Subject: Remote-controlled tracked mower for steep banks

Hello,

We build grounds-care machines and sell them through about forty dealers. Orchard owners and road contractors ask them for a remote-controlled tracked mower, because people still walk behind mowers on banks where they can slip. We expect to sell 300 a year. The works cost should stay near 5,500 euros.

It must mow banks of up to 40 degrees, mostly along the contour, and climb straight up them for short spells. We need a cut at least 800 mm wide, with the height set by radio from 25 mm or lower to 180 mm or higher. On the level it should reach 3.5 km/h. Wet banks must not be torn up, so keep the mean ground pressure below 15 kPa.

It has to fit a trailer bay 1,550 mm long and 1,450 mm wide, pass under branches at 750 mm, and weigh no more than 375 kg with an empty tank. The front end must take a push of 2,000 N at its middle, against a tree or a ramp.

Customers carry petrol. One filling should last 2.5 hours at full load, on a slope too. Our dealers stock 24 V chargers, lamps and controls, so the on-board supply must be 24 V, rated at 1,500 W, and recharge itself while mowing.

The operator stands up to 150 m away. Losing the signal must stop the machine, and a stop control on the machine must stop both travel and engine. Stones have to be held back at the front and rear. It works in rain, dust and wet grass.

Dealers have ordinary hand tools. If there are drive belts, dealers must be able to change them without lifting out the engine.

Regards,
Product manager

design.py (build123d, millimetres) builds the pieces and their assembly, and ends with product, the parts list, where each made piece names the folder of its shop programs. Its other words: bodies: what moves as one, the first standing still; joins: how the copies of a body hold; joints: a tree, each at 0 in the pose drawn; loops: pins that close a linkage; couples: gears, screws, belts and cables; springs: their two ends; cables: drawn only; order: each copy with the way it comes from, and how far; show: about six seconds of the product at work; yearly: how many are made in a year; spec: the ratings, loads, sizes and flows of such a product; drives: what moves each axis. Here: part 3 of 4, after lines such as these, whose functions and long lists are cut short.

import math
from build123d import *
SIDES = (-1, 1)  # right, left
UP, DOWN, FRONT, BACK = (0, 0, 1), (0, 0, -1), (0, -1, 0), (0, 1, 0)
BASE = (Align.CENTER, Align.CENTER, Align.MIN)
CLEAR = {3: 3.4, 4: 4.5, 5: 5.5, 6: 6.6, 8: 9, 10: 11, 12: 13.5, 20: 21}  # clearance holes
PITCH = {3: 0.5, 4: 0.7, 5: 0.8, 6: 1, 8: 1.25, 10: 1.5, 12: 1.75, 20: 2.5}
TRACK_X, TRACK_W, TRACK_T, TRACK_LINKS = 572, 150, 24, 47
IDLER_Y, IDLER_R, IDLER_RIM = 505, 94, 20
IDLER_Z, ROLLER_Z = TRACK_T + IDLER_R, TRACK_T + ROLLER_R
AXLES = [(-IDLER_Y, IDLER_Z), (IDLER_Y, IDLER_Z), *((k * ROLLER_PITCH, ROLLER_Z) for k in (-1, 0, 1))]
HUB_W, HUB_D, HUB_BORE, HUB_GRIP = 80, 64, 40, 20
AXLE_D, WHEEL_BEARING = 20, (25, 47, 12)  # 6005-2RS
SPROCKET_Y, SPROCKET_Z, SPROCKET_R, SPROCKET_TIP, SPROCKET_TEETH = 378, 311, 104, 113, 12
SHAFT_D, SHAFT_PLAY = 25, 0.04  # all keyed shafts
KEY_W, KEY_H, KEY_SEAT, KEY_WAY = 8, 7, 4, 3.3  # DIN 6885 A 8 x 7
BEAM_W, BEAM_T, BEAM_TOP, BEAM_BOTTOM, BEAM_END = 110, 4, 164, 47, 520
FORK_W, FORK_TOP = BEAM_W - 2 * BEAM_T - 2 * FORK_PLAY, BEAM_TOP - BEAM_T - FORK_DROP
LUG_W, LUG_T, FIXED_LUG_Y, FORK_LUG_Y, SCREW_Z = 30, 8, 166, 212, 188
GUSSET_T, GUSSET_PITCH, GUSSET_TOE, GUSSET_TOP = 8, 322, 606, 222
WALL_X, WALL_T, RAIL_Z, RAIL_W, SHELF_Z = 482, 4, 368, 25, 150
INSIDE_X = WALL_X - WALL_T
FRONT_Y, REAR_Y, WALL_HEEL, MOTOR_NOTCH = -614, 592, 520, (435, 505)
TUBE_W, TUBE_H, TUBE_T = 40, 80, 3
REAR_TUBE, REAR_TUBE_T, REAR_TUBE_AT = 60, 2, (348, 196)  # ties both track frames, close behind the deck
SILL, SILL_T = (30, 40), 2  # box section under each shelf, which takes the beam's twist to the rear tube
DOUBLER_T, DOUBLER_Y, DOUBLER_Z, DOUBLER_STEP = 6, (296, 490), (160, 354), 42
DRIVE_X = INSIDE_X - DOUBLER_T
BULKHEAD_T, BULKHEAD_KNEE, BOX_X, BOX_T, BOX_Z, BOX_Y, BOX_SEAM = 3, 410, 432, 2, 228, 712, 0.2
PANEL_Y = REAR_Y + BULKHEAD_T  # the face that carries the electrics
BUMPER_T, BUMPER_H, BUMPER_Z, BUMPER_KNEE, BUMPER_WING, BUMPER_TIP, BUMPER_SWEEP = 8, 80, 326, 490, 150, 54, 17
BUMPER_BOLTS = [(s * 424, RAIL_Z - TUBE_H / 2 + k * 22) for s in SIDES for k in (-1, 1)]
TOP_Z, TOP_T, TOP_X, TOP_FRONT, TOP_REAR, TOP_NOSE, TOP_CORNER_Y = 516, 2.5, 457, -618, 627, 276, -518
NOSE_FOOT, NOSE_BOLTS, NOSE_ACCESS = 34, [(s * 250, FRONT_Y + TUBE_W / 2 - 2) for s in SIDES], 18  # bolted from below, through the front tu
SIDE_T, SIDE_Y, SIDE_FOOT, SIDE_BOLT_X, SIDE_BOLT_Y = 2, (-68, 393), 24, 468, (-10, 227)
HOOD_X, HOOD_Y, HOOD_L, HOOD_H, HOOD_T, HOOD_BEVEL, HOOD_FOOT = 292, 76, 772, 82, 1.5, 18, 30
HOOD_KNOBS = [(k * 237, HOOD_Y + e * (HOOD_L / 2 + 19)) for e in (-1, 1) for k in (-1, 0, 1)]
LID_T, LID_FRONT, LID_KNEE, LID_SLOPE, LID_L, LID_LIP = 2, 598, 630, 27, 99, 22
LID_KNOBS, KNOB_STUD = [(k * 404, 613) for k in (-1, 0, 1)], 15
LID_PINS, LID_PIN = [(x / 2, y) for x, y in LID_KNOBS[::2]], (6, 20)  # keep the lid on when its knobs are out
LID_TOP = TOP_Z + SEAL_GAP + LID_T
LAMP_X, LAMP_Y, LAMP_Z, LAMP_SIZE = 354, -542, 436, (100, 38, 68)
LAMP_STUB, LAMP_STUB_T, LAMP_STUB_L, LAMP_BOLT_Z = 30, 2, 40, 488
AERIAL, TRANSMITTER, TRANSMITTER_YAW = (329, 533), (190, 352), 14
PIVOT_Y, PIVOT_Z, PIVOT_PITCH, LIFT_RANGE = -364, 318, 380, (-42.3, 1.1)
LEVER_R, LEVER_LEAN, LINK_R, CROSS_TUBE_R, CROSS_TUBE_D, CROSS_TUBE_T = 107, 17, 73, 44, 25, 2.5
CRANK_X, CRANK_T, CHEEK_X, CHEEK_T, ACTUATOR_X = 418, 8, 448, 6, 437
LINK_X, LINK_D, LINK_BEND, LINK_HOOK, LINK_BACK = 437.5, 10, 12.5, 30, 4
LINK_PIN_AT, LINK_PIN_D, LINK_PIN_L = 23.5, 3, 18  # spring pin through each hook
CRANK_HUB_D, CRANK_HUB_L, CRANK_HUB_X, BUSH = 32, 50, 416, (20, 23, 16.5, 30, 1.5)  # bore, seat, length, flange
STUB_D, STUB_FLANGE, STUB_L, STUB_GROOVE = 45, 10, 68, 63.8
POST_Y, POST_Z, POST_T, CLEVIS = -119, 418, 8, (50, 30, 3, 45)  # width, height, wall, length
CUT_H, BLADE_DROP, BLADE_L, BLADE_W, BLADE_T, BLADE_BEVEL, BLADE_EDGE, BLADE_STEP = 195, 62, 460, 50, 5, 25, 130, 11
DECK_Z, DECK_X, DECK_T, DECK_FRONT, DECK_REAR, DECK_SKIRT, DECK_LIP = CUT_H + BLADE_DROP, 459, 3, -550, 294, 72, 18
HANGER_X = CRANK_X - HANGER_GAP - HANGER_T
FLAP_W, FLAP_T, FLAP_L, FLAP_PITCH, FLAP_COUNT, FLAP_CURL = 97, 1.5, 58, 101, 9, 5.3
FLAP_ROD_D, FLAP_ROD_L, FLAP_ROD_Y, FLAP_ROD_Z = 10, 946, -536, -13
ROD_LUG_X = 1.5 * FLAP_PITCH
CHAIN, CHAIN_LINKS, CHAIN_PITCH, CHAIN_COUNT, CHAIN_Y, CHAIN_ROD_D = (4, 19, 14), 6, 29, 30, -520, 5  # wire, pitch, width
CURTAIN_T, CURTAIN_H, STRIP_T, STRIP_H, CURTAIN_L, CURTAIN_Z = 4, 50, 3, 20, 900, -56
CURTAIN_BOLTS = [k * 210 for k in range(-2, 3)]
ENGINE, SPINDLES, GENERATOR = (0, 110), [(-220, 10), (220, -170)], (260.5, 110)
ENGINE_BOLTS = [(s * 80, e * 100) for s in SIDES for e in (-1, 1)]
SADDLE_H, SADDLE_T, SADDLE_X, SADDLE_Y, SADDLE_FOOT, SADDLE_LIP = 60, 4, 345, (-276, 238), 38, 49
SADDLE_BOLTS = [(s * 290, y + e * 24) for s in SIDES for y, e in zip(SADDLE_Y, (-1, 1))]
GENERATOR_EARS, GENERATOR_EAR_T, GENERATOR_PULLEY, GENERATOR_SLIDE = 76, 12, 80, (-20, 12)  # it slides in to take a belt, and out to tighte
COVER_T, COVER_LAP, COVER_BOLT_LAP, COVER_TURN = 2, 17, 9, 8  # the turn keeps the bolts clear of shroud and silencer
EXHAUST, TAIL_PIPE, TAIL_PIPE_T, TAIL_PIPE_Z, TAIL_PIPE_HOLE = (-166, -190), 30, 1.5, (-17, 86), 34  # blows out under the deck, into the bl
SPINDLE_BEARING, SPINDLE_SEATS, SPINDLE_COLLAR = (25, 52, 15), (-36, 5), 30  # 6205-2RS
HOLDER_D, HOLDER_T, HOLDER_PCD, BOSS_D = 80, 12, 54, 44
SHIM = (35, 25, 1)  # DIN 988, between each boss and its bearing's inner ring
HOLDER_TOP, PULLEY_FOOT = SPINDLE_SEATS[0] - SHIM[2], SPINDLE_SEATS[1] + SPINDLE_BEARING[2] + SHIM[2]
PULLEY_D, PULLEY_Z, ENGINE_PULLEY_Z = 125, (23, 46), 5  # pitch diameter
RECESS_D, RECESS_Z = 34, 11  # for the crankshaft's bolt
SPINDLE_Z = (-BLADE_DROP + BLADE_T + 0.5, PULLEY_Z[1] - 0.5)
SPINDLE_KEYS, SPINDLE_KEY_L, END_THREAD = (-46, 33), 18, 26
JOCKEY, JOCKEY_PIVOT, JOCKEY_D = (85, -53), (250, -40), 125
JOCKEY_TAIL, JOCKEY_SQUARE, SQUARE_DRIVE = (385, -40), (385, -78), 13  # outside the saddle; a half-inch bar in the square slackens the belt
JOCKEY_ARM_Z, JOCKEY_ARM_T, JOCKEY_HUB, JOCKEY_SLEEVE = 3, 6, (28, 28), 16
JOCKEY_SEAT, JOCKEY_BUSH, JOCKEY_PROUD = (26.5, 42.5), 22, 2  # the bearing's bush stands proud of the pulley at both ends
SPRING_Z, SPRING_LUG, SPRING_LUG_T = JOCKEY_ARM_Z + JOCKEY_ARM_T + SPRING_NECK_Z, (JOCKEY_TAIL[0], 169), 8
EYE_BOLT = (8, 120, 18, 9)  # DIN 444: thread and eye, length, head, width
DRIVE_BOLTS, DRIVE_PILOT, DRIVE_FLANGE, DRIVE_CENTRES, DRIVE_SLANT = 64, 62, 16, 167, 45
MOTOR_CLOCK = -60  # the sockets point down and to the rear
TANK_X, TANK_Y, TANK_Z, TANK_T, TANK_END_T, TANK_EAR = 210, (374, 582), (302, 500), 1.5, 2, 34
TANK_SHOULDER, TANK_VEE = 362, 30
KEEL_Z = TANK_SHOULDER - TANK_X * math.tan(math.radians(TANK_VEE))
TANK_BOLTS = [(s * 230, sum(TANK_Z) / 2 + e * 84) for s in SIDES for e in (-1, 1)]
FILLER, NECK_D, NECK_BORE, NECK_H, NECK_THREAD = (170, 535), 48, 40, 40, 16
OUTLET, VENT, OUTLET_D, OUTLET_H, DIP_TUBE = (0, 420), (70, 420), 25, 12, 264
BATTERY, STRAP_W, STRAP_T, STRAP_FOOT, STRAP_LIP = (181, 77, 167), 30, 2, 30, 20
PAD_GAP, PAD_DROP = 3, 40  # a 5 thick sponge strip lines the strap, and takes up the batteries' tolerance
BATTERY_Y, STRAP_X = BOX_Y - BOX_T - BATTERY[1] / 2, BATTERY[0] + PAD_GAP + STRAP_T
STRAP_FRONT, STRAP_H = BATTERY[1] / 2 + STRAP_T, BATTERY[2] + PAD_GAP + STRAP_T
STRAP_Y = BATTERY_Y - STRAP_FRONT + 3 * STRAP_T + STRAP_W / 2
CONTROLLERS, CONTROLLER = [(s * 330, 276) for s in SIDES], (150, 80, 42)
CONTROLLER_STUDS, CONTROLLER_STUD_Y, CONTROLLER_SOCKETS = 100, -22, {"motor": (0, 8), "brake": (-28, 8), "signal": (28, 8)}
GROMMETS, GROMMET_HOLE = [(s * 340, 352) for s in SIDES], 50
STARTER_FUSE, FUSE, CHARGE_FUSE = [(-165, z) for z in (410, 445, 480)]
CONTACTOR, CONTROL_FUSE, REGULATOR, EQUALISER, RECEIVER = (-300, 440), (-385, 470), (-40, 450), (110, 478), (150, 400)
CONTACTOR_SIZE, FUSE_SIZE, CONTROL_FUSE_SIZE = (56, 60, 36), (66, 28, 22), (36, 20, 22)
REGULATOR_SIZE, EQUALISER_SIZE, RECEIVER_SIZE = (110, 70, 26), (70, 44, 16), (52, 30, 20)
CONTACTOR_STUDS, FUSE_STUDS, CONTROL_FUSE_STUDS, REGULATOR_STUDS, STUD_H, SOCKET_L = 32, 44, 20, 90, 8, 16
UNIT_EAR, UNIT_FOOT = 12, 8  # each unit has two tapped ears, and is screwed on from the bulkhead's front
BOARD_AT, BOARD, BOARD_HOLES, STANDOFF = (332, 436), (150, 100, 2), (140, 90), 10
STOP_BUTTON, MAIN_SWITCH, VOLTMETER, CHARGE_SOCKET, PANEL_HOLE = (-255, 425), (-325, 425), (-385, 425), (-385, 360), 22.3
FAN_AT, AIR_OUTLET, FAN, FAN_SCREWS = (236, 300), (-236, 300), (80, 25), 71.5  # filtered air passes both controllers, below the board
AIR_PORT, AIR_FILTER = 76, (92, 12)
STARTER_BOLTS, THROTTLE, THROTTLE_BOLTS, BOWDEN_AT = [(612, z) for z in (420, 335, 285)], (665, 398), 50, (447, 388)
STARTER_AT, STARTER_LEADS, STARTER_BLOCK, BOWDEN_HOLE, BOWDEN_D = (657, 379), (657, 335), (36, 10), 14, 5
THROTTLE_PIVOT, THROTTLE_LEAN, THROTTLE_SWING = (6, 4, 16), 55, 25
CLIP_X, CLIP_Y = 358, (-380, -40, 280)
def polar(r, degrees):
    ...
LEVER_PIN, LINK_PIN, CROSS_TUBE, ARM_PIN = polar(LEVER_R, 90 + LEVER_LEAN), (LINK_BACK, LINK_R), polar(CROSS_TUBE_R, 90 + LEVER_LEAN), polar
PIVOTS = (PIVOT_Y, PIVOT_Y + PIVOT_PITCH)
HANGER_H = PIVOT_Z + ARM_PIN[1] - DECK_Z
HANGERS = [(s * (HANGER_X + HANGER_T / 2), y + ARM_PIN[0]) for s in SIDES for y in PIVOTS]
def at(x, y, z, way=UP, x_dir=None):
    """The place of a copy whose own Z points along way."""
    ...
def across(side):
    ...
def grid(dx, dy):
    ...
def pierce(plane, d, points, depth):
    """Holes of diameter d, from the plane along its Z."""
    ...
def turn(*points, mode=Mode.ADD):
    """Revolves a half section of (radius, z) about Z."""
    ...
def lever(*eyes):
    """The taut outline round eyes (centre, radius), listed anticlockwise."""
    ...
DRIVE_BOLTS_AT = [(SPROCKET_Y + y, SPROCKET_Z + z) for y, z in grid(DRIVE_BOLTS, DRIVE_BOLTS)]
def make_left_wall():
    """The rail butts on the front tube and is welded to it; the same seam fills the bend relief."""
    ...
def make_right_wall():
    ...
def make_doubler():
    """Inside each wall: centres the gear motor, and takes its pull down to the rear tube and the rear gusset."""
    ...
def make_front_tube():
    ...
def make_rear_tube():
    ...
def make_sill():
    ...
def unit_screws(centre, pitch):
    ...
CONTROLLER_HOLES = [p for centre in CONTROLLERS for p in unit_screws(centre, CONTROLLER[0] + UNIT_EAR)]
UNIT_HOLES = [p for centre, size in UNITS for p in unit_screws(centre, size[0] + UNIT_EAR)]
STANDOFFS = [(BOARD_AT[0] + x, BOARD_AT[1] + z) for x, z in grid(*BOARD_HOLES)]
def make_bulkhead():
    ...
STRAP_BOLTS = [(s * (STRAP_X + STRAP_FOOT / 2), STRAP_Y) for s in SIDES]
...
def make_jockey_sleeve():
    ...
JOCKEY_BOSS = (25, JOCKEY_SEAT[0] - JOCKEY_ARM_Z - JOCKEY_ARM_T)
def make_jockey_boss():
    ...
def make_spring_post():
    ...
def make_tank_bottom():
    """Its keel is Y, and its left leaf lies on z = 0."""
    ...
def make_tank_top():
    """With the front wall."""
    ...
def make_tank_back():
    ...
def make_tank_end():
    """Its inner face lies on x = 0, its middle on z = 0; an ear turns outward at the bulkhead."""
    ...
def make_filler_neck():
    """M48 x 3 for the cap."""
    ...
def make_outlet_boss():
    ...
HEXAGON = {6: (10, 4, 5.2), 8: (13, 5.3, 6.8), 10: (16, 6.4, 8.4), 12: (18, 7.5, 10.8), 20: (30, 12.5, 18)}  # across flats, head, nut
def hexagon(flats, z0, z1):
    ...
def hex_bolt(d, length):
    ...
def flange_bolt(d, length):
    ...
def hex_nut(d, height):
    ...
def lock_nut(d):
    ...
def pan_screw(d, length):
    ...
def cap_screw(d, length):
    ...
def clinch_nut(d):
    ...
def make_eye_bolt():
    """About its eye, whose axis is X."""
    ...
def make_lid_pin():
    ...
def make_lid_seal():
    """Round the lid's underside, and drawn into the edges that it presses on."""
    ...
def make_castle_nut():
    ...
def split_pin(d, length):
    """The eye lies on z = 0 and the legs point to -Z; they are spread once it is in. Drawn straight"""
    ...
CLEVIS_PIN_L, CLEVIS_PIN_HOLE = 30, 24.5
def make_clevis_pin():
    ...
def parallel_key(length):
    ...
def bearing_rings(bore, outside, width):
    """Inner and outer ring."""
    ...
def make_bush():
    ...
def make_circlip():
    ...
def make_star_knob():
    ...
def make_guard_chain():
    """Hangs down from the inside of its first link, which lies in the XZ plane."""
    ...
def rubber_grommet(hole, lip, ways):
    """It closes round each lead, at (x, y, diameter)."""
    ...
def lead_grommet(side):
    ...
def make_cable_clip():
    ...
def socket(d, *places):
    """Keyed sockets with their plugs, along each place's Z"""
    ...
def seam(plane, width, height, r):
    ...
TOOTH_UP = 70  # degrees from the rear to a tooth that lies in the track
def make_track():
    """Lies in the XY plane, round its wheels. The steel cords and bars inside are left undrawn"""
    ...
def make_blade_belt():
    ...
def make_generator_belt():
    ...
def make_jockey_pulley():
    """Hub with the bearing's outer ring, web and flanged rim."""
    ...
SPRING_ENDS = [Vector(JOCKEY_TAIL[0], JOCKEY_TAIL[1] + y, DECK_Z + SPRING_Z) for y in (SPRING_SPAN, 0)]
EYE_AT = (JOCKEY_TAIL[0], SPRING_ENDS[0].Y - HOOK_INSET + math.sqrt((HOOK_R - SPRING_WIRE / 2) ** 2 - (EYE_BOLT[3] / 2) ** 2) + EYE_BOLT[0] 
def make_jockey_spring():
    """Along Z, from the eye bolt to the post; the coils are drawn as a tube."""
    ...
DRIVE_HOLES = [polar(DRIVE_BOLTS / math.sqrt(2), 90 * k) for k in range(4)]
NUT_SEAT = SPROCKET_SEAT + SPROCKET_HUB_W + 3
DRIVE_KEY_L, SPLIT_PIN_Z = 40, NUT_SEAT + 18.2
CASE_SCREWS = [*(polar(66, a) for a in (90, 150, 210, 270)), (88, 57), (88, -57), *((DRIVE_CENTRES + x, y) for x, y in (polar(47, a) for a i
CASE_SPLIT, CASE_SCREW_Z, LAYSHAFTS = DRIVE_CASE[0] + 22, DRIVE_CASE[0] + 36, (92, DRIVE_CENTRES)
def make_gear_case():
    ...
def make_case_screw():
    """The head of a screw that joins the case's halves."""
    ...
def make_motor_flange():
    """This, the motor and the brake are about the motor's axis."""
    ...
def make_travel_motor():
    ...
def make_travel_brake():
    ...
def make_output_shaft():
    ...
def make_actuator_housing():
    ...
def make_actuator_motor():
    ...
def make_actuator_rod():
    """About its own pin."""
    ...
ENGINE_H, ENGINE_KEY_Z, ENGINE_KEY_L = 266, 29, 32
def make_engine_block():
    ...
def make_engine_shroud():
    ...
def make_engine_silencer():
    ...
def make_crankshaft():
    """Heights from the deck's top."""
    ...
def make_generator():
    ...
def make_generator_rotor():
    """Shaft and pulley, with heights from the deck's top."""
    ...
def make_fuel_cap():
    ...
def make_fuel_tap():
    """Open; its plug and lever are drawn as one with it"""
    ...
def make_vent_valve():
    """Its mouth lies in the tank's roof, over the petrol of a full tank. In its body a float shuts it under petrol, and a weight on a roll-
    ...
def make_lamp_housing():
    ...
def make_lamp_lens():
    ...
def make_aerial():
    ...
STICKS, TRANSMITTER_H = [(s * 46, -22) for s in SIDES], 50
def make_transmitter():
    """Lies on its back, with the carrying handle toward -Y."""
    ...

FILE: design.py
def make_transmitter_stick():
    with BuildPart() as stick:
        turn((0, -4), (23, -4), (23, -1), (7, 2), (2, 4), (2, 16), (4, 17), (4, 30), (0, 30))
    return stick.part


def unit_ears(size):
    return unit_screws((0, 0), size[0] + UNIT_EAR)


def block(size, screw=4):
    """A rounded case on a foot with two tapped ears."""
    with BuildSketch() as foot:
        RectangleRounded(size[0] + 2 * UNIT_EAR, size[1], 4)
    extrude(foot.sketch, UNIT_FOOT)
    with BuildSketch() as outline:
        RectangleRounded(*size[:2], 4)
    extrude(outline.sketch, size[2])
    pierce(Plane.XY, screw, unit_ears(size), UNIT_FOOT)


def stud_pair(size, pitch, y=0):
    with Locations((0, y, size[2])), GridLocations(pitch, 0, 2, 1):
        Cylinder(4, STUD_H, align=BASE)


CONTROLLER_PLUGS = {name: at(*p, CONTROLLER[2]) for name, p in CONTROLLER_SOCKETS.items()}
REGULATOR_SOCKET, EQUALISER_SOCKET = at(REGULATOR_SIZE[0] / 2, 18, 14, across(1)), at(0, 0, EQUALISER_SIZE[2])
RECEIVER_SOCKETS = [at(s * RECEIVER_SIZE[0] / 2, 0, 14, across(s), BACK) for s in SIDES]


def make_battery():
    with BuildPart() as battery:
        Box(*BATTERY, align=BASE)
        fillet(battery.edges(), 3)
        with Locations((0, 24, BATTERY[2])), GridLocations(140, 0, 2, 1):
            Cylinder(7, 6, align=BASE)  # terminals
    return battery.part


def make_battery_pad():
    """Drawn as it is squeezed; z = 0 is the strap's underside."""
    half = STRAP_X - STRAP_T
    with BuildPart() as pad:
        with BuildSketch(Plane.XZ) as section:
            Rectangle(2 * half, PAD_DROP, align=(Align.CENTER, Align.MAX))
            fillet(section.vertices().group_by(Axis.Y)[-1], STRAP_T)
            with Locations((0, -PAD_GAP)):
                Rectangle(2 * (half - PAD_GAP), PAD_DROP, align=(Align.CENTER, Align.MAX), mode=Mode.SUBTRACT)
        extrude(amount=STRAP_W / 2, both=True)
    return pad.part


def make_motor_controller():
    with BuildPart() as controller:
        block(CONTROLLER, 5)
        with Locations((0, 0, CONTROLLER[2])), GridLocations(0, 9, 1, 8):
            Box(CONTROLLER[0], 5, 16, mode=Mode.SUBTRACT)  # fins
        with Locations((0, -4, 0)):
            Box(CONTROLLER_STUDS + 16, 52, CONTROLLER[2], align=BASE)  # terminal plate
        stud_pair(CONTROLLER, CONTROLLER_STUDS, CONTROLLER_STUD_Y)
        for name, d in (("motor", 22), ("brake", 10), ("signal", 12)):
            socket(d, CONTROLLER_PLUGS[name])
    return controller.part


def studded(size, pitch):
    with BuildPart() as unit:
        block(size)
        stud_pair(size, pitch)
    return unit.part


def make_contactor():
    return studded(CONTACTOR_SIZE, CONTACTOR_STUDS)


def make_fuse_holder():
    return studded(FUSE_SIZE, FUSE_STUDS)


def make_control_fuse():
    return studded(CONTROL_FUSE_SIZE, CONTROL_FUSE_STUDS)


def make_regulator():
    with BuildPart() as regulator:
        block(REGULATOR_SIZE)
        with Locations((0, 0, REGULATOR_SIZE[2])), GridLocations(10, 0, 7, 1):
            Box(6, REGULATOR_SIZE[1], 24, mode=Mode.SUBTRACT)  # fins
        stud_pair(REGULATOR_SIZE, REGULATOR_STUDS)
        socket(22, REGULATOR_SOCKET)
    return regulator.part


def make_equaliser():
    with BuildPart() as equaliser:
        block(EQUALISER_SIZE)
        socket(16, EQUALISER_SOCKET)
    return equaliser.part


def make_receiver():
    with BuildPart() as receiver:
        block(RECEIVER_SIZE)
        socket(8, *RECEIVER_SOCKETS)
    return receiver.part


def make_standoff():
    with BuildPart() as standoff:
        with BuildSketch():
            RegularPolygon(2.75, 6, major_radius=False)
            Circle(1.5, mode=Mode.SUBTRACT)
        extrude(amount=STANDOFF)
    return standoff.part


PANEL_BODY, PANEL_DEPTH = 22, 40


def panel_device(*head):
    """A device for a 22.3 panel hole, with a head of (radius, z) in front of the panel."""
    with BuildPart() as device:
        turn((0, -PANEL_DEPTH), (10, -PANEL_DEPTH), (10, -14), (PANEL_BODY / 2, -14), (PANEL_BODY / 2, 0), *head)
    return device.part


def make_stop_button():
    return panel_device((15, 0), (15, 10), (9, 10), (9, 16), (20, 16), (20, 24), (16, 29), (0, 31))


def make_main_switch():
    with BuildPart() as switch:
        add(panel_device((15, 0), (14, 10), (0, 10)))
        with Locations((0, 0, 18)):
            Box(5, 22, 18)  # key
    return switch.part


def make_voltmeter():
    return panel_device((15, 0), (15, 10), (13, 12), (0, 12))


def make_charge_socket():
    return panel_device((15, 0), (15, 3), (11, 3), (11, 12), (9, 12), (9, 2), (0, 2))


def make_panel_nut():
    with BuildPart() as nut:
        hexagon(27, 0, 5)
        Cylinder(PANEL_BODY / 2, 5, align=BASE, mode=Mode.SUBTRACT)
    return nut.part


def make_fan_frame():
    size, depth = FAN
    with BuildPart() as frame:
        with BuildSketch():
            RectangleRounded(size, size, 4)
            Circle(size / 2 - 2, mode=Mode.SUBTRACT)
        extrude(amount=depth)
        with Locations((0, 0, depth - 3)):
            Cylinder(17, 3, align=BASE)
            with PolarLocations(0, 2):
                Box(size - 2, 3, 3, align=BASE)
        pierce(Plane.XY, 4, grid(FAN_SCREWS, FAN_SCREWS), 12)  # M4
    return frame.part


def make_fan_rotor():
    with BuildPart() as rotor:
        with Locations((0, 0, 2)):
            Cylinder(17, FAN[1] - 5, align=BASE)
        with Locations((0, 0, 11)), PolarLocations(25, 7):
            Box(22, 1.2, 18, rotation=(45, 0, 0))
    return rotor.part


def make_air_filter():
    """Louvres that shed rain toward +Y, over a filter mat; the mat is left undrawn"""
    size, depth = AIR_FILTER
    with BuildPart() as cover:
        with BuildSketch():
            RectangleRounded(size, size, 6)
            Circle(AIR_PORT / 2, mode=Mode.SUBTRACT)
        extrude(amount=depth)
        with Locations((0, 0, depth - 5)), GridLocations(0, 7, 1, 10):
            Box(AIR_PORT + 2, 1.2, 11, rotation=(-45, 0, 0))
        pierce(Plane.XY, CLEAR[4], grid(FAN_SCREWS, FAN_SCREWS), depth)
    return cover.part


STARTER_BOX = (66, 178, 70)


def make_starter_box():
    """X to the rear, Y down and Z outward from the box's right end, about its middle."""
    with BuildPart() as box:
        with BuildSketch():
            with Locations((-10, 12)):
                RectangleRounded(STARTER_BOX[0] + 22, STARTER_BOX[1] + 16, 6)
        extrude(amount=3)
        with BuildSketch():
            RectangleRounded(*STARTER_BOX[:2], 8)
        extrude(amount=STARTER_BOX[2])
        chamfer(box.faces().sort_by(Axis.Z)[-1].edges(), 4)
        seam(Plane.XY.offset(24), *STARTER_BOX[:2], 8)
        with Locations((0, 24 - STARTER_BOX[1] / 2, STARTER_BOX[2] / 2 + 2)):
            Box(STARTER_BOX[0] + 2, 5, STARTER_BOX[2] - 2)  # rim of the cap
        with Locations((16, STARTER_BOX[1] / 2, 54)):
            Box(20, 12, 16)  # drain
        pierce(Plane.XY, CLEAR[6], [(y - STARTER_AT[0], STARTER_AT[1] - z) for y, z in STARTER_BOLTS], 3)
        with Locations((STARTER_LEADS[0] - STARTER_AT[0], STARTER_AT[1] - STARTER_LEADS[1])):
            Cylinder(STARTER_BLOCK[0] / 2, STARTER_BLOCK[1], align=(Align.CENTER, Align.CENTER, Align.MAX))  # terminal block
        with Locations((STARTER_BOX[0] / 2, 0, 44)), GridLocations(0, 44, 1, 2):
            Cylinder(10, 16, rotation=(0, 90, 0))  # circuit breaker and key switch
        with Locations((STARTER_BOX[0] / 2 + 17, 22, 44)):
            Box(20, 20, 5)
    return box.part


def make_throttle_case():
    with BuildPart() as case:
        with BuildSketch():
            add(lever(((-28, -6), 20), ((0, -3), 30), ((20, 0), 28), ((4, 4), 30)))
        extrude(amount=30)
        fillet(case.faces().sort_by(Axis.Z)[-1].edges(), 6)
        pierce(Plane.XY, 6, unit_screws((0, 0), THROTTLE_BOLTS), 14)  # M6
        with Locations((*THROTTLE_PIVOT[:2], 30)):
            Cylinder(6, 3, align=BASE)  # friction screw
        with Locations((0, -13, 30)), GridLocations(0, 7, 1, 2):
            Box(62, 2, 2.4)  # ribs
        with BuildSketch(Plane.XY.offset(THROTTLE_PIVOT[2])):
            with Locations(THROTTLE_PIVOT[:2]):
                Circle(9.1)
                Polygon(*(polar(r, THROTTLE_LEAN + a) for r, a in ((7.1, -THROTTLE_SWING - 90), (50, -THROTTLE_SWING - 8.2), (50, THROTTLE_SWING + 8.2), (7.1, THROTTLE_SWING + 90))), align=None)
        extrude(amount=2.1, both=True, mode=Mode.SUBTRACT)
    return case.part


def make_throttle_lever():
    with BuildPart() as handle:
        with Locations(Location(THROTTLE_PIVOT, (0, 0, THROTTLE_LEAN))):
            Cylinder(9, 4)
            Box(44, 14, 4, align=(Align.MIN, Align.CENTER, Align.CENTER))
            with Locations((55, 0, 0)):
                Box(26, 14, 10)
            with Locations((72, 0, 16)):
                Cylinder(9, 54)
    return handle.part


# ---------------------------------------------------------------- places

WHEELS = [(s, y, z) for s in SIDES for y, z in AXLES]  # right then left: front idler, rear idler, three rollers
IDLERS, ROLLERS = [w for w in WHEELS if w[2] == IDLER_Z], [w for w in WHEELS if w[2] == ROLLER_Z]
ENDS = [(s, e) for s in SIDES for e in (-1, 1)]  # right front, right rear, left front, left rear
CRANKS = [(s, y) for s in SIDES for y in PIVOTS]
ROD_PIN = Vector(0, PIVOT_Y + LEVER_PIN[0], PIVOT_Z + LEVER_PIN[1])
THRUST = (ROD_PIN - Vector(0, POST_Y, POST_Z)).normalized()
POST_X = ACTUATOR_X + CLEVIS[0] / 2
FLAPS = [(k - (FLAP_COUNT - 1) / 2) * FLAP_PITCH for k in range(FLAP_COUNT)]
SADDLE_Z = DECK_Z + SADDLE_H
FLOOR_Z = BOX_Z + BOX_T

def on_axle(wheel, offset):
    s, y, z = wheel
    return at(s * TRACK_X + offset, y, z, across(1))


def on_drive(side, z=0, turned=DRIVE_SLANT):
    return at(side * (DRIVE_X + z), SPROCKET_Y, SPROCKET_Z, across(side), (0, *polar(1, turned)))


def on_motor(side):
    y, z = polar(DRIVE_CENTRES, DRIVE_SLANT)
    return at(side * DRIVE_X, SPROCKET_Y + y, SPROCKET_Z + z, across(side), (0, *polar(1, MOTOR_CLOCK)))


def on_tank(point):
    return Pos(*point, TANK_Z[1] + OUTLET_H)


def on_sprocket(side, z):
    return on_drive(side, z, TOOTH_UP)


def on_deck(point, z=0, way=UP):
    return at(*point, DECK_Z + z, way)


def on_bulkhead(point, y=0):
    return at(point[0], PANEL_Y + y, point[1], BACK)


def through_bulkhead(point):
    return at(point[0], REAR_Y, point[1], FRONT)


def on_rear_wall(point, inside=False):
    return at(point[0], BOX_Y - BOX_T * inside, point[1], FRONT if inside else BACK)


def in_key_seat(z):
    return at(SHAFT_D / 2 - KEY_SEAT, 0, z, across(1), UP)


def on_actuator(side, pin):
    return at(side * ACTUATOR_X, *pin, tuple(THRUST), across(-side))


if __name__ == "__main__":
    beam, gusset, fork, idler, roller, sprocket, track = make_track_beam(), make_gusset(), make_idler_fork(), make_idler(), make_roller(), make_sprocket(), make_track()
    wheel_inner, wheel_outer = bearing_rings(*WHEEL_BEARING)
    spindle_inner, spindle_outer = bearing_rings(*SPINDLE_BEARING)
    crank, flap, knob, tank_end = make_bell_crank(), make_flap(), make_star_knob(), make_tank_end()
    end_washer, transmitter = sleeve(30, 10.5, 2.5), Pos(*TRANSMITTER, TOP_Z + HOOD_H) * Rot(Z=TRANSMITTER_YAW)
    throttle = at(BOX_X, *THROTTLE, across(1))

    def copies(piece, places):
        return [place * piece for place in places]

    assembly = Compound(children=[
        Location() * make_right_wall(),  # Right wall-1
        Location() * make_left_wall(),  # Left wall-1
        Pos(0, FRONT_Y + TUBE_W / 2, RAIL_Z - TUBE_H / 2) * make_front_tube(),  # Front tube-1
        *copies(make_doubler(), [Pos(s * (DRIVE_X + DOUBLER_T / 2), 0, 0) for s in SIDES]),  # Doubler
        Pos(0, *REAR_TUBE_AT) * make_rear_tube(),  # Rear tube-1
        *copies(make_sill(), [Pos(s * (TRACK_X - BEAM_W / 2 - SILL[0] / 2), 0, SHELF_Z - SILL[1] / 2) for s in SIDES]),  # Sill
        Location() * make_bulkhead(),  # Bulkhead-1
        Location() * make_electrical_box(),  # Electrical box-1
        *copies(beam, [Pos(s * TRACK_X, 0, 0) for s in SIDES]),  # Track beam
        *copies(gusset, [at(s * WALL_X, k * GUSSET_PITCH, 0, UP, across(s)) for s in SIDES for k in (-1, 0, 1)]),  # Gusset
        *copies(make_beam_lug(), [Pos(s * TRACK_X, e * (FIXED_LUG_Y + LUG_T / 2), BEAM_TOP) for s, e in ENDS]),  # Beam lug
        *copies(make_actuator_post(), [at(s * (POST_X + POST_T / 2), POST_Y, RAIL_Z, UP, BACK) for s in SIDES]),  # Actuator post
        *copies(make_actuator_clevis(), [Pos(s * ACTUATOR_X, POST_Y, POST_Z) for s in SIDES]),  # Actuator clevis
        *copies(clinch_nut(6), [on_bulkhead(p) for p in TANK_BOLTS] + [at(*p, TOP_Z - TOP_T - BULKHEAD_T, DOWN) for p in LID_KNOBS] + [at(*p, TOP_Z - TOP_T, DOWN) for p in HOOD_KNOBS]),  # Clinch nut
        *copies(clinch_nut(8), [at(s * SIDE_BOLT_X, y, RAIL_Z - WALL_T, DOWN) for s in SIDES for y in SIDE_BOLT_Y]),  # Rail nut
        *copies(clinch_nut(6), [Pos(*p, RAIL_Z + TOP_T) for p in NOSE_BOLTS]),  # Nose nut
        *copies(make_crush_sleeve(), [at(x, FRONT_Y, z, BACK) for x, z in BUMPER_BOLTS]),  # Crush sleeve
        Pos(0, FRONT_Y - BUMPER_T, BUMPER_Z) * make_bumper(),  # Bumper-1
        *copies(flange_bolt(10, 65), [at(x, FRONT_Y - BUMPER_T, z, FRONT) for x, z in BUMPER_BOLTS]),  # Bumper bolt
        *copies(lock_nut(10), [at(x, FRONT_Y + TUBE_W, z, BACK) for x, z in BUMPER_BOLTS]),  # Bumper nut

        *copies(fork, [at(s * TRACK_X, e * IDLER_Y, IDLER_Z, UP, across(e)) for s, e in ENDS]),  # Idler fork
        *copies(make_fork_lug(), [Pos(s * TRACK_X, e * (FORK_LUG_Y + LUG_T / 2), FORK_TOP) for s, e in ENDS]),  # Fork lug
        *copies(hex_bolt(12, 150), [at(s * TRACK_X, e * FIXED_LUG_Y, SCREW_Z, (0, -e, 0)) for s, e in ENDS]),  # Tension screw
        *copies(hex_nut(12, HEXAGON[12][2]), [at(s * TRACK_X, e * y, SCREW_Z, (0, e * way, 0)) for y, way in ((FIXED_LUG_Y + LUG_T, 1), (FORK_LUG_Y, -1), (FORK_LUG_Y + LUG_T, 1)) for s, e in ENDS]),  # Tension nut
        *copies(idler, [on_axle(w, 0) for w in IDLERS]),  # Idler
        *copies(roller, [on_axle(w, 0) for w in ROLLERS]),  # Roller
        *copies(wheel_inner, [on_axle(w, x) for w in WHEELS for x in (-HUB_W / 2, BEARING_GAP / 2)]),  # Wheel bearing inner ring
        *copies(wheel_outer, [on_axle(w, x) for w in WHEELS for x in (-HUB_W / 2, BEARING_GAP / 2)]),  # Wheel bearing outer ring
        *copies(make_idler_spacer(), [at(s * TRACK_X, y, z, across(way)) for s, y, z in IDLERS for way in SIDES]),  # Idler spacer
        *copies(make_roller_spacer(), [at(s * TRACK_X, y, z, across(way)) for s, y, z in ROLLERS for way in SIDES]),  # Roller spacer
        *copies(hex_bolt(20, 140), [at(s * (TRACK_X + BEAM_W / 2), y, z, across(s)) for s, y, z in WHEELS]),  # Axle bolt
        *copies(lock_nut(20), [at(s * (TRACK_X - BEAM_W / 2), y, z, across(-s)) for s, y, z in WHEELS]),  # Axle nut
        *copies(track, [at(s * TRACK_X, 0, 0, across(1)) for s in SIDES]),  # Track

        *copies(make_gear_case(), [on_drive(s) for s in SIDES]),  # Gear case
        *copies(make_case_screw(), [on_drive(s) * Pos(*p, CASE_SCREW_Z) for s in SIDES for p in CASE_SCREWS]),  # Case screw
        *copies(make_motor_flange(), [on_motor(s) for s in SIDES]),  # Motor flange
        *copies(make_travel_motor(), [on_motor(s) for s in SIDES]),  # Travel motor
        *copies(make_travel_brake(), [on_motor(s) for s in SIDES]),  # Travel brake
        *copies(make_output_shaft(), [on_sprocket(s, 0) for s in SIDES]),  # Output shaft
        *copies(hex_bolt(10, 25), [at(s * WALL_X, y, z, across(s)) for s in SIDES for y, z in DRIVE_BOLTS_AT]),  # Drive bolt
        *copies(parallel_key(DRIVE_KEY_L), [on_sprocket(s, 0) * in_key_seat(TRACK_X - DRIVE_X) for s in SIDES]),  # Sprocket key
        *copies(sprocket, [on_sprocket(s, TRACK_X - DRIVE_X) for s in SIDES]),  # Sprocket
        *copies(sleeve(37, 21, 3), [on_sprocket(s, NUT_SEAT - 3) for s in SIDES]),  # Sprocket washer
        *copies(make_castle_nut(), [on_sprocket(s, NUT_SEAT) for s in SIDES]),  # Castle nut
        *copies(split_pin(4, 40), [on_sprocket(s, SPLIT_PIN_Z) * at(0, 14.8, 0, BACK) for s in SIDES]),  # Sprocket split pin

        *copies(crank, [Pos(s * (CRANK_X + CRANK_T / 2), y, PIVOT_Z) for s, y in CRANKS]),  # Bell crank
        *copies(make_crank_hub(), [at(s * CRANK_HUB_X, y, PIVOT_Z, across(s)) for s, y in CRANKS]),  # Crank hub
        *copies(make_lever_cheek(), [Pos(s * (CHEEK_X + CHEEK_T / 2), PIVOT_Y, PIVOT_Z) for s in SIDES]),  # Lever cheek
        at(-CROSS_TUBE_L / 2, PIVOT_Y + CROSS_TUBE[0], PIVOT_Z + CROSS_TUBE[1], across(1)) * make_cross_tube(),  # Cross tube-1
        *copies(make_bush(), [at(s * x, y, PIVOT_Z, across(s * way)) for s, y in CRANKS for x, way in ((CRANK_HUB_X, -1), (CRANK_HUB_X + CRANK_HUB_L, 1))]),  # Crank bush
        *copies(make_pivot_stub(), [at(s * INSIDE_X, y, PIVOT_Z, across(-s)) for s, y in CRANKS]),  # Pivot stub
        *copies(make_circlip(), [at(s * (INSIDE_X - STUB_GROOVE - 0.05), y, PIVOT_Z, across(-s)) for s, y in CRANKS]),  # Pivot circlip
        *copies(hex_bolt(12, 20), [at(s * WALL_X, y, PIVOT_Z, across(s)) for s, y in CRANKS]),  # Pivot bolt
        *copies(make_link_rod(), [at(s * LINK_X, PIVOTS[s > 0] + LINK_BACK, PIVOT_Z + LINK_R, UP, across(-s)) for s in SIDES]),  # Link rod
        *copies(sleeve(20, 10.5, 2), [at(s * (CRANK_X - 0.2), y + LINK_BACK, PIVOT_Z + LINK_R, across(-s)) for s, y in CRANKS]),  # Link washer
        *copies(sleeve(LINK_PIN_D + 0.04, 1.8, LINK_PIN_L), [Pos(s * (LINK_X - LINK_PIN_AT), y + LINK_BACK, PIVOT_Z + LINK_R - LINK_PIN_L / 2) for s, y in CRANKS]),  # Link spring pin
        *copies(make_actuator_housing(), [on_actuator(s, (POST_Y, POST_Z)) for s in SIDES]),  # Actuator housing
        *copies(make_actuator_motor(), [on_actuator(s, (POST_Y, POST_Z)) for s in SIDES]),  # Actuator motor
        *copies(make_actuator_rod(), [on_actuator(s, (ROD_PIN.Y, ROD_PIN.Z)) for s in SIDES]),  # Actuator rod
        *copies(hex_bolt(10, 75), [at(s * (POST_X + POST_T), POST_Y, POST_Z, across(s)) for s in SIDES]),  # Clevis bolt
        *copies(hex_bolt(10, 50), [at(s * (CHEEK_X + CHEEK_T), ROD_PIN.Y, ROD_PIN.Z, across(s)) for s in SIDES]),  # Lever bolt
        *copies(lock_nut(10), [at(s * x, y, z, across(-s)) for x, y, z in ((POST_X - CLEVIS[0], POST_Y, POST_Z), (CRANK_X, ROD_PIN.Y, ROD_PIN.Z)) for s in SIDES]),  # Actuator nut
        *copies(make_clevis_pin(), [at(s * (CRANK_X + CRANK_T), y + ARM_PIN[0], DECK_Z + HANGER_H, across(s)) for s, y in CRANKS]),  # Deck pin
        *copies(sleeve(24, 13, 2.5), [at(s * (HANGER_X - 0.2), y + ARM_PIN[0], DECK_Z + HANGER_H, across(-s)) for s, y in CRANKS]),  # Deck pin washer
        *copies(split_pin(3.2, 20), [at(s * (CRANK_X + CRANK_T - CLEVIS_PIN_HOLE), y + ARM_PIN[0], DECK_Z + HANGER_H + 6.5, UP, BACK) for s, y in CRANKS]),  # Deck split pin

        on_deck((0, 0)) * make_deck(),  # Deck-1
        *copies(make_deck_hanger(), [at(*p, DECK_Z, UP, BACK) for p in HANGERS[::2]]),  # Deck hanger
        *copies(make_slotted_hanger(), [at(*p, DECK_Z, UP, BACK) for p in HANGERS[1::2]]),  # Slotted hanger
        *copies(make_rod_lug(), [at(s * ROD_LUG_X, FLAP_ROD_Y, DECK_Z - DECK_T, DOWN, BACK) for s in SIDES]),  # Rod lug
        *copies(flap, [on_deck((x, FLAP_ROD_Y), FLAP_ROD_Z) for x in FLAPS]),  # Flap
        on_deck((0, FLAP_ROD_Y), FLAP_ROD_Z, across(1)) * make_flap_rod(),  # Flap rod-1
        *copies(lock_nut(10), [on_deck((s * DECK_X, FLAP_ROD_Y), FLAP_ROD_Z, across(s)) for s in SIDES]),  # Flap rod nut
        *copies(make_guard_chain(), [at(x, CHAIN_Y, DECK_Z + CHAIN_ROD_D, UP, BACK) for x in CHAINS]),  # Guard chain
        on_deck((0, CHAIN_Y), CHAIN_ROD_D / 2, across(1)) * make_chain_rod(),  # Chain rod-1
        *copies(split_pin(CHAIN_PIN_D, 10), [at(s * CHAIN_PIN_X, CHAIN_Y + CHAIN_ROD_D / 2 + 0.3, DECK_Z + CHAIN_ROD_D / 2, BACK, UP) for s in SIDES]),  # Chain rod pin
        on_deck((0, DECK_REAR), CURTAIN_Z) * make_rear_curtain(),  # Rear curtain-1
        on_deck((0, DECK_REAR + CURTAIN_T), CURTAIN_Z) * make_curtain_strip(),  # Curtain strip-1
        *copies(hex_bolt(6, 20), [on_deck((x, DECK_REAR + CURTAIN_T + STRIP_T), CURTAIN_Z, BACK) for x in CURTAIN_BOLTS]),  # Curtain bolt
        *copies(lock_nut(6), [on_deck((x, DECK_REAR - DECK_T), CURTAIN_Z, FRONT) for x in CURTAIN_BOLTS]),  # Curtain nut
        *copies(make_spindle_housing(), [on_deck(p) for p in SPINDLES]),  # Spindle housing
        *copies(hex_bolt(8, 12), [on_deck(p) for centre in SPINDLES for p in housing_bolts(centre)]),  # Housing bolt
        *copies(spindle_inner, [on_deck(p, z) for p in SPINDLES for z in SPINDLE_SEATS]),  # Spindle bearing inner ring
        *copies(spindle_outer, [on_deck(p, z) for p in SPINDLES for z in SPINDLE_SEATS]),  # Spindle bearing outer ring
        *copies(make_spindle(), [on_deck(p) for p in SPINDLES]),  # Spindle
        *copies(sleeve(*SHIM), [on_deck(p, z) for p in SPINDLES for z in (HOLDER_TOP, PULLEY_FOOT - SHIM[2])]),  # Spindle shim
        *copies(parallel_key(SPINDLE_KEY_L), [on_deck(p) * in_key_seat(z) for p in SPINDLES for z in SPINDLE_KEYS]),  # Spindle key
        *copies(make_blade_holder(), [on_deck(p) for p in SPINDLES]),  # Blade holder
        *copies(make_blade(), [on_deck(p, -BLADE_DROP) for p in SPINDLES]),  # Blade
        *copies(hex_bolt(10, 25), [on_deck(p, -BLADE_DROP, DOWN) for p in SPINDLES]),  # Blade bolt
        *copies(hex_bolt(10, 16), [on_deck((p[0] + x, p[1] + y), -BLADE_DROP, DOWN) for p in SPINDLES for x, y in BLADE_SCREWS]),  # Blade screw
        *copies(make_spindle_pulley(), [on_deck(p) for p in SPINDLES]),  # Spindle pulley
        *copies(end_washer, [*(on_deck(p, PULLEY_Z[1]) for p in SPINDLES), on_deck(ENGINE, RECESS_Z, DOWN), on_deck(JOCKEY_PIVOT, JOCKEY_SLEEVE_L)]),  # End washer
        *copies(hex_bolt(10, 25), [*(on_deck(p, PULLEY_Z[1] + 2.5) for p in SPINDLES), on_deck(ENGINE, RECESS_Z - 2.5, DOWN)]),  # Pulley bolt
        on_deck(JOCKEY, JOCKEY_SEAT[1]) * hex_bolt(10, 30),  # Jockey axle-1
        on_deck(JOCKEY_PIVOT) * make_jockey_sleeve(),  # Jockey sleeve-1
        on_deck(JOCKEY_PIVOT, JOCKEY_ARM_Z) * make_jockey_hub(),  # Jockey hub-1
        on_deck(JOCKEY_PIVOT, JOCKEY_ARM_Z) * make_jockey_arm(),  # Jockey arm-1
        on_deck(JOCKEY, JOCKEY_ARM_Z + JOCKEY_ARM_T) * make_jockey_boss(),  # Jockey boss-1
        on_deck(JOCKEY_PIVOT, JOCKEY_SLEEVE_L + 2.5) * hex_bolt(10, 50),  # Jockey bolt-1
        on_deck(JOCKEY_PIVOT, -DECK_T, DOWN) * lock_nut(10),  # Jockey nut-1
        on_deck(JOCKEY, JOCKEY_SEAT[0]) * sleeve(JOCKEY_BUSH, 10.2, JOCKEY_SEAT[1] - JOCKEY_SEAT[0]),  # Jockey bearing-1
        on_deck(JOCKEY) * make_jockey_pulley(),  # Jockey pulley-1
        on_deck(JOCKEY_TAIL, JOCKEY_ARM_Z + JOCKEY_ARM_T) * make_spring_post(),  # Spring post-1
        on_deck(SPRING_LUG) * make_spring_lug(),  # Spring lug-1
        on_deck(EYE_AT, SPRING_Z, FRONT) * make_eye_bolt(),  # Eye bolt-1
        *copies(hex_nut(8, HEXAGON[8][2]), [on_deck((SPRING_LUG[0], SPRING_LUG[1] + e * SPRING_LUG_T / 2), SPRING_Z, (0, e, 0)) for e in (-1, 1)]),  # Eye bolt nut
        at(*SPRING_ENDS[0], FRONT) * make_jockey_spring(),  # Jockey spring-1
        on_deck((0, 0)) * make_engine_saddle(),  # Engine saddle-1
        *copies(hex_bolt(10, 20), [on_deck(p, SADDLE_T) for p in SADDLE_BOLTS]),  # Saddle bolt
        *copies(lock_nut(10), [on_deck(p, -DECK_T, DOWN) for p in SADDLE_BOLTS]),  # Saddle nut
        Pos(*ENGINE, SADDLE_Z) * make_engine_block(),  # Engine block-1
        Pos(*ENGINE, SADDLE_Z) * make_engine_shroud(),  # Engine shroud-1
        Pos(*ENGINE, SADDLE_Z) * make_engine_silencer(),  # Engine silencer-1
        on_deck(EXHAUST, TAIL_PIPE_Z[0]) * make_tail_pipe(),  # Tail pipe-1
        on_deck(ENGINE) * make_crankshaft(),  # Crankshaft-1
        *copies(hex_bolt(10, 20), [at(ENGINE[0] + x, ENGINE[1] + y, SADDLE_Z - SADDLE_T, DOWN) for x, y in ENGINE_BOLTS]),  # Engine bolt
        on_deck(ENGINE) * in_key_seat(ENGINE_KEY_Z) * parallel_key(ENGINE_KEY_L),  # Engine key-1
        on_deck(ENGINE) * make_engine_pulley(),  # Engine pulley-1
        Pos(*GENERATOR, SADDLE_Z) * make_generator(),  # Generator-1
        on_deck(GENERATOR) * make_generator_rotor(),  # Generator rotor-1
        *copies(clinch_nut(8), [on_deck(p, SADDLE_H - SADDLE_T, DOWN) for p in GENERATOR_NUTS]),  # Generator nut
        *copies(flange_bolt(8, 25), [on_deck(p, SADDLE_H + GENERATOR_EAR_T) for p in GENERATOR_NUTS]),  # Generator bolt
        on_deck((0, 0)) * make_blade_belt(),  # Blade belt-1
        on_deck((0, 0)) * make_generator_belt(),  # Generator belt-1
        on_deck((0, 0), -DECK_T - COVER_T) * make_drive_cover(),  # Drive cover-1
        *copies(make_belt_cover(), [on_deck(p, SADDLE_H) for p in SPINDLES]),  # Belt cover
        *copies(clinch_nut(6), [on_deck(p) for p in DECK_COVER_BOLTS] + [on_deck(p, SADDLE_H - SADDLE_T, DOWN) for p in SADDLE_COVER_BOLTS]),  # Cover nut
        *copies(flange_bolt(6, 10), [on_deck(p, -DECK_T - COVER_T, DOWN) for p in DECK_COVER_BOLTS] + [on_deck(p, SADDLE_H + COVER_T) for p in SADDLE_COVER_BOLTS]),  # Cover bolt

        Pos(0, sum(TANK_Y) / 2, KEEL_Z) * Rot(Y=-TANK_VEE) * make_tank_bottom(),  # Tank bottom-1
        Location() * make_tank_back(),  # Tank back-1

        Location() * make_tank_top(),  # Tank top-1
        *copies(tank_end, [at(s * TANK_X, 0, sum(TANK_Z) / 2, (0, 0, s), across(s)) for s in SIDES]),  # Tank end
        Pos(*FILLER, TANK_Z[1]) * make_filler_neck(),  # Filler neck-1
        *copies(make_outlet_boss(), [Pos(*p, TANK_Z[1]) for p in (OUTLET, VENT)]),  # Outlet boss
        on_tank(OUTLET) * make_fuel_tap(),  # Fuel tap-1
        on_tank(VENT) * make_vent_valve(),  # Vent valve-1
        Pos(*FILLER, TANK_Z[1] + NECK_H) * make_fuel_cap(),  # Fuel cap-1
        *copies(flange_bolt(6, 10), [at(x, REAR_Y - TANK_END_T, z, FRONT) for x, z in TANK_BOLTS]),  # Tank bolt

        *copies(make_battery(), [Pos(s * BATTERY[0] / 2, BATTERY_Y, FLOOR_Z) for s in SIDES]),  # Battery
        Pos(0, STRAP_Y, FLOOR_Z) * make_battery_strap(),  # Battery strap-1
        Pos(0, STRAP_Y, FLOOR_Z + STRAP_H - STRAP_T) * make_battery_pad(),  # Battery pad-1
        *copies(hex_bolt(6, 16), [Pos(*p, FLOOR_Z + STRAP_T) for p in STRAP_BOLTS]),  # Strap bolt
        *copies(lock_nut(6), [at(*p, BOX_Z, DOWN) for p in STRAP_BOLTS]),  # Strap nut
        *copies(make_motor_controller(), [on_bulkhead(p) for p in CONTROLLERS]),  # Motor controller
        *copies(cap_screw(5, 10), [through_bulkhead(p) for p in CONTROLLER_HOLES]),  # Controller screw
        on_bulkhead(CONTACTOR) * make_contactor(),  # Contactor-1
        on_bulkhead(FUSE) * make_fuse_holder(),  # Main fuse-1
        on_bulkhead(STARTER_FUSE) * make_fuse_holder(),  # Starter fuse-1
        on_bulkhead(CHARGE_FUSE) * make_fuse_holder(),  # Charge fuse-1
        on_bulkhead(CONTROL_FUSE) * make_control_fuse(),  # Control fuse-1
        on_bulkhead(REGULATOR) * make_regulator(),  # Regulator-1
        on_bulkhead(EQUALISER) * make_equaliser(),  # Equaliser-1
        on_bulkhead(RECEIVER) * make_receiver(),  # Receiver-1
        *copies(cap_screw(4, 10), [through_bulkhead(p) for p in UNIT_HOLES]),  # Unit screw
        *copies(make_air_filter(), [on_rear_wall(p) for p in (FAN_AT, AIR_OUTLET)]),  # Air filter
        *copies(clinch_nut(4), [on_rear_wall(p, True) for p in OUTLET_HOLES]),  # Filter nut
        *copies(pan_screw(4, 25), [on_rear_wall(p) * Pos(Z=AIR_FILTER[1]) for p in FAN_HOLES + OUTLET_HOLES]),  # Filter screw
        at(BOARD_AT[0], PANEL_Y + STANDOFF, BOARD_AT[1], BACK, across(-1)) * make_control_board(),  # Control board-1
        *copies(make_standoff(), [on_bulkhead(p) for p in STANDOFFS]),  # Standoff
        *copies(pan_screw(3, 6), [on_bulkhead(p, STANDOFF + BOARD[2]) for p in STANDOFFS]),  # Board screw
        *copies(pan_screw(3, 8), [through_bulkhead(p) for p in STANDOFFS]),  # Standoff screw
        on_bulkhead(GROMMETS[0]) * lead_grommet(-1),  # Right grommet-1
        on_bulkhead(GROMMETS[1]) * lead_grommet(1),  # Left grommet-1
        on_bulkhead(BOWDEN_AT) * rubber_grommet(BOWDEN_HOLE, 1, [(0, 0, BOWDEN_D)]),  # Throttle grommet-1
        on_rear_wall(STOP_BUTTON) * make_stop_button(),  # Stop button-1
        on_rear_wall(MAIN_SWITCH) * make_main_switch(),  # Main switch-1
        on_rear_wall(VOLTMETER) * make_voltmeter(),  # Voltmeter-1
        on_rear_wall(CHARGE_SOCKET) * make_charge_socket(),  # Charge socket-1
        *copies(make_panel_nut(), [on_rear_wall(p, True) for p in (STOP_BUTTON, MAIN_SWITCH, VOLTMETER, CHARGE_SOCKET)]),  # Panel nut
        on_rear_wall(FAN_AT, True) * make_fan_frame(),  # Fan frame-1
        on_rear_wall(FAN_AT, True) * make_fan_rotor(),  # Fan rotor-1
        at(-BOX_X, *STARTER_AT, across(-1)) * make_starter_box(),  # Starter box-1
        *copies(flange_bolt(6, 16), [at(-BOX_X - 3, y, z, across(-1)) for y, z in STARTER_BOLTS]),  # Starter box bolt
        *copies(lock_nut(6), [at(BOX_T - BOX_X, y, z, across(1)) for y, z in STARTER_BOLTS]),  # Starter box nut
        throttle * make_throttle_case(),  # Throttle case-1
        throttle * make_throttle_lever(),  # Throttle lever-1
        *copies(hex_bolt(6, 12), [at(BOX_X - BOX_T, y, z, across(-1)) for y, z in unit_screws(THROTTLE, THROTTLE_BOLTS)]),  # Throttle bolt

        Location() * make_top_plate(),  # Top plate-1
        Location() * make_right_panel(),  # Right panel-1
        Location() * make_left_panel(),  # Left panel-1
        *copies(flange_bolt(8, 12), [Pos(s * SIDE_BOLT_X, y, RAIL_Z + SIDE_T) for s in SIDES for y in SIDE_BOLT_Y]),  # Panel bolt
        *copies(flange_bolt(6, 12), [at(*p, RAIL_Z - TUBE_T, DOWN) for p in NOSE_BOLTS]),  # Nose bolt
        *copies(make_lamp_bracket(), [Pos(s * LAMP_X, LAMP_Y, TOP_Z - TOP_T - LAMP_STUB_L) for s in SIDES]),  # Lamp bracket
        *copies(make_lamp_housing(), [Pos(s * LAMP_X, LAMP_Y, LAMP_Z) for s in SIDES]),  # Lamp housing
        *copies(make_lamp_lens(), [Pos(s * LAMP_X, LAMP_Y, LAMP_Z) for s in SIDES]),  # Lamp lens
        *copies(hex_bolt(8, 40), [at(s * (LAMP_X + LAMP_STUB / 2), LAMP_Y, LAMP_BOLT_Z, across(s)) for s in SIDES]),  # Lamp bolt
        *copies(lock_nut(8), [at(s * (LAMP_X - LAMP_STUB / 2), LAMP_Y, LAMP_BOLT_Z, across(-s)) for s in SIDES]),  # Lamp nut
        *copies(make_cable_clip(), [at(s * CLIP_X, y, TOP_Z - TOP_T, DOWN, across(-s)) for s in SIDES for y in CLIP_Y]),  # Cable clip
        Location() * make_box_lid(),  # Box lid-1
        *copies(make_lid_pin(), [Pos(*p, LID_TOP - LID_T) for p in LID_PINS]),  # Lid pin
        Location() * make_lid_seal(),  # Lid seal-1
        Pos(0, HOOD_Y, TOP_Z) * make_hood(),  # Hood-1
        *copies(make_hood_end(), [Pos(0, HOOD_Y, TOP_Z) * Rot(Z=angle) * Pos(Y=HOOD_L / 2) for angle in (180, 0)]),  # Hood end
        *copies(knob, [Pos(*p, LID_TOP) for p in LID_KNOBS] + [Pos(*p, TOP_Z + HOOD_T) for p in HOOD_KNOBS]),  # Star knob
        Pos(*AERIAL, TOP_Z) * make_aerial(),  # Aerial-1
        transmitter * make_transmitter(),  # Transmitter-1
        *copies(make_transmitter_stick(), [transmitter * Pos(*p, TRANSMITTER_H) for p in STICKS]),  # Transmitter stick
    ])


# ---------------------------------------------------------------- product

RED, HOOD_GREY, BUMPER_GREY, BLACK, YELLOW_ZINC = "#d5141e paint", "#40505e paint", "#464d55 paint", "#1d1f22 paint", "yellow zinc"
S235, S355, DC01, C45, IRON = "mild steel S235", "structural steel S355", "steel DC01", "steel C45", "cast iron"
SIDE_NAMES = ("right", "left")


def thread(d, start, end, male=False, pitch=None):
    return {"male": male, "d": d, "pitch": pitch or PITCH[d], "from": list(start), "to": list(end)}


def bores(d, points, z0, z1):
    return [thread(d, (*p, z0), (*p, z1)) for p in points]


def bought(name, material, finish, grams, *threads, **more):
    return {"bought": name, "material": material, "finish": finish, "grams": grams, **({"threads": list(threads)} if threads else {}), **more}


def standard(name, finish=YELLOW_ZINC):
    return {"bought": name, "finish": finish}


def flanged(d, length, grams):
    return bought(f"hex flange bolt M{d} x {length}, class 8.8, serrated, zinc plated, DIN 6921", "steel, class 8.8", YELLOW_ZINC, grams, thread(d, (0, 0, min(0, 2 * d + 6 - length)), (0, 0, -length), True))


def patched(d, length, grams):
    """For tapped holes that turn or shake."""
    return bought(f"hexagon screw ISO4017 M{d} x {length}, class 8.8, zinc plated, with locking patch DIN 267-28", "steel, class 8.8", YELLOW_ZINC, grams, thread(d, (0, 0, 0), (0, 0, -length), True))


def shanked(d, length, grams):
    """For pivots and axles, which bear on the plain shank."""
    threaded = 2 * d + (6 if length <= 125 else 12)
    return bought(f"hexagon bolt ISO4014 M{d} x {length}, class 8.8, zinc plated", "steel, class 8.8", YELLOW_ZINC, grams, thread(d, (0, 0, threaded - length), (0, 0, -length), True))


def panel_unit(name, finish, grams):
    return bought(name, "PA6", finish, grams, thread(PANEL_BODY, (0, 0, 0), (0, 0, -14), True, 1.5))


def box_unit(name, material, finish, grams, size, screw=4):
    return bought(name, material, finish, grams, *bores(screw, unit_ears(size), 0, UNIT_FOOT))


def names(piece, *numbers):
    """Copies by their numbers, or the first so many."""
    return [f"{piece}-{n}" for n in (numbers if len(numbers) > 1 else range(1, numbers[0] + 1))]


MADE = {
    (S355, RED): ["Right wall", "Left wall", "Doubler", "Rear tube", "Sill", "Track beam", "Gusset", "Beam lug", "Actuator post", "Fork lug", "Top plate"],
    (S235, RED): ["Front tube", "Crush sleeve", "Bulkhead", "Actuator clevis", "Idler fork", "Lamp bracket"],
    (DC01, RED): ["Electrical box", "Right panel", "Left panel", "Box lid"],
    (S355, BUMPER_GREY): ["Bumper"],
    (DC01, HOOD_GREY): ["Hood", "Hood end"],
    (S355, BLACK): ["Bell crank", "Lever cheek", "Deck", "Deck hanger", "Slotted hanger", "Spring lug", "Jockey arm", "Engine saddle"],
    (S235, BLACK): ["Crank hub", "Cross tube", "Rod lug", "Belt cover", "Drive cover", "Tail pipe", "Curtain strip", "Jockey hub", "Jockey boss", "Spring post", "Filler neck", "Outlet boss"],
    (DC01, BLACK): ["Tank bottom", "Tank top", "Tank back", "Tank end", "Battery strap"],
    ("alloy steel 42CrMo4", YELLOW_ZINC): ["Link rod"],
    (S235, YELLOW_ZINC): ["Flap rod", "Chain rod"],
    (C45, YELLOW_ZINC): ["Idler spacer", "Roller spacer"],
    (C45, "blackened steel"): ["Pivot stub", "Spindle", "Blade holder", "Jockey sleeve"],
    (IRON, BLACK): ["Idler", "Roller", "Spindle housing", "Spindle pulley", "Engine pulley"],
    ("ductile iron", BLACK): ["Sprocket"],
    ("wear steel 450 HB", BLACK): ["Blade"],
    ("galvanised steel DX51D", "zinc steel"): ["Flap"],
    ("rubber NR", "black rubber"): ["Rear curtain"],
    ("FR4", "green plastic"): ["Control board"],
}
THREADS = {
    "Pivot stub": bores(12, [(0, 0)], 0, STUB_THREAD),
    "Flap rod": [thread(FLAP_ROD_D, (0, 0, s * (FLAP_ROD_L / 2 - FLAP_ROD_THREAD)), (0, 0, s * FLAP_ROD_L / 2), True) for s in SIDES],
    "Spindle housing": bores(8, housing_bolts((0, 0)), HOUSING_SEAT, -DECK_T),
    "Spindle": [thread(10, (0, 0, z), (0, 0, z + way * END_THREAD)) for z, way in zip(SPINDLE_Z, (1, -1))],
    "Blade holder": bores(10, BLADE_SCREWS, HOLDER_Z, HOLDER_Z + HOLDER_T),
    "Jockey boss": bores(10, [(0, 0)], 0, JOCKEY_BOSS[1]),
    "Filler neck": [thread(NECK_D, (0, 0, NECK_H - NECK_THREAD), (0, 0, NECK_H), True, 3)],
    "Outlet boss": [thread(12, (0, 0, 0), (0, 0, OUTLET_H), pitch=1.5)],
}
GEAR_MOTOR = "brushless spur gear motor 24 V, 650 W from 3000 to 4500 rpm, gearbox 48:1, with Hall sensors and 12 N m spring brake"
ACTUATOR = "electric linear actuator 24 V, 1500 N, 6 mm/s, stroke 80, self-locking, with end switches"
PETROL_ENGINE = "vertical-shaft single-cylinder petrol engine 452 cc, 9.2 kW at 3600 rpm, electric start, pulse fuel pump"
ALTERNATOR = "permanent-magnet generator 28 V 1.5 kW with A pulley and 63 A phase fuses"
JOCKEY_UNIT = "flanged flat idler pulley 125 with sealed ball bearing"
FAN_UNIT = "axial fan 80 x 80 x 25, 24 V 2.4 W, 64 m3/h"
THROTTLE_UNIT = "throttle control with friction lever and Bowden cable"
WORK_LAMP = "LED work lamp 24 V 18 W, 15 reflectors, IP67"
RADIO = "2.4 GHz radio transmitter, 7 channels, with its battery"
TANK_THREAD = thread(12, (0, 0, 0), (0, 0, -OUTLET_H), True, 1.5)
BOUGHT = {
    "Track": bought("rubber track 150 x 60 x 47 with steel cords and bars", "rubber", "#2b2b2d rubber", 15000, flexible=True),
    "Gear case": bought(GEAR_MOTOR, "aluminium and steel gears", BLACK, 4600, *bores(10, DRIVE_HOLES, -DRIVE_FLANGE, 0)),
    "Case screw": bought(GEAR_MOTOR, "steel", YELLOW_ZINC, 4.5),
    "Motor flange": bought(GEAR_MOTOR, "aluminium", "aluminium", 300),
    "Travel motor": bought(GEAR_MOTOR, "aluminium, copper and steel", BLACK, 3900),
    "Travel brake": bought(GEAR_MOTOR, "steel", BLACK, 1200),
    "Output shaft": bought(GEAR_MOTOR, "steel", "steel", 1000, thread(20, (0, 0, NUT_SEAT - 4), (0, 0, NUT_SEAT + 25), True)),
    "Actuator housing": bought(ACTUATOR, "aluminium and zinc", "aluminium", 480),
    "Actuator motor": bought(ACTUATOR, "steel", BLACK, 350),
    "Actuator rod": bought(ACTUATOR, "stainless steel", "chrome", 250),
    "Engine block": bought(PETROL_ENGINE, "aluminium and steel", "aluminium", 23200, *bores(10, ENGINE_BOLTS, 0, 22)),
    "Engine shroud": bought(PETROL_ENGINE, "PP, steel flywheel", "black plastic", 6500),
    "Engine silencer": bought(PETROL_ENGINE, "steel", "blackened steel", 2200),
    "Crankshaft": bought(PETROL_ENGINE, "steel", "steel", 1050, thread(10, (0, 0, RECESS_Z + 0.5), (0, 0, RECESS_Z + 0.5 + END_THREAD))),
    "Generator": bought(ALTERNATOR, "aluminium, copper and steel", "aluminium", 3600),
    "Generator rotor": bought(ALTERNATOR, "steel", "steel", 1300),
    "Blade belt": bought("cogged aramid V-belt BX62, 17 x 11, pitch length 1618", "rubber", "black rubber", 285, flexible=True),
    "Generator belt": bought("cogged V-belt AX32, 13 x 8, pitch length 845", "rubber", "black rubber", 90, flexible=True),
    "Jockey bearing": bought(JOCKEY_UNIT, "steel", "steel", 30),
    "Jockey pulley": bought(JOCKEY_UNIT, "steel", "zinc steel", 520),
    "Jockey spring": bought("extension spring, wire 4, outside 28, 24 coils, free length 136, 90 N and 7.9 N/mm", "spring steel", "zinc steel", 195),  # 340 N as fitted: 300 N in the slack run, which grips to 10 kW
    "Eye bolt": bought("eye bolt DIN 444 LB M8 x 120, zinc-plated", "steel", YELLOW_ZINC, 48, thread(8, (0, 0, -EYE_BOLT[2]), (0, 0, -EYE_BOLT[1]), True)),
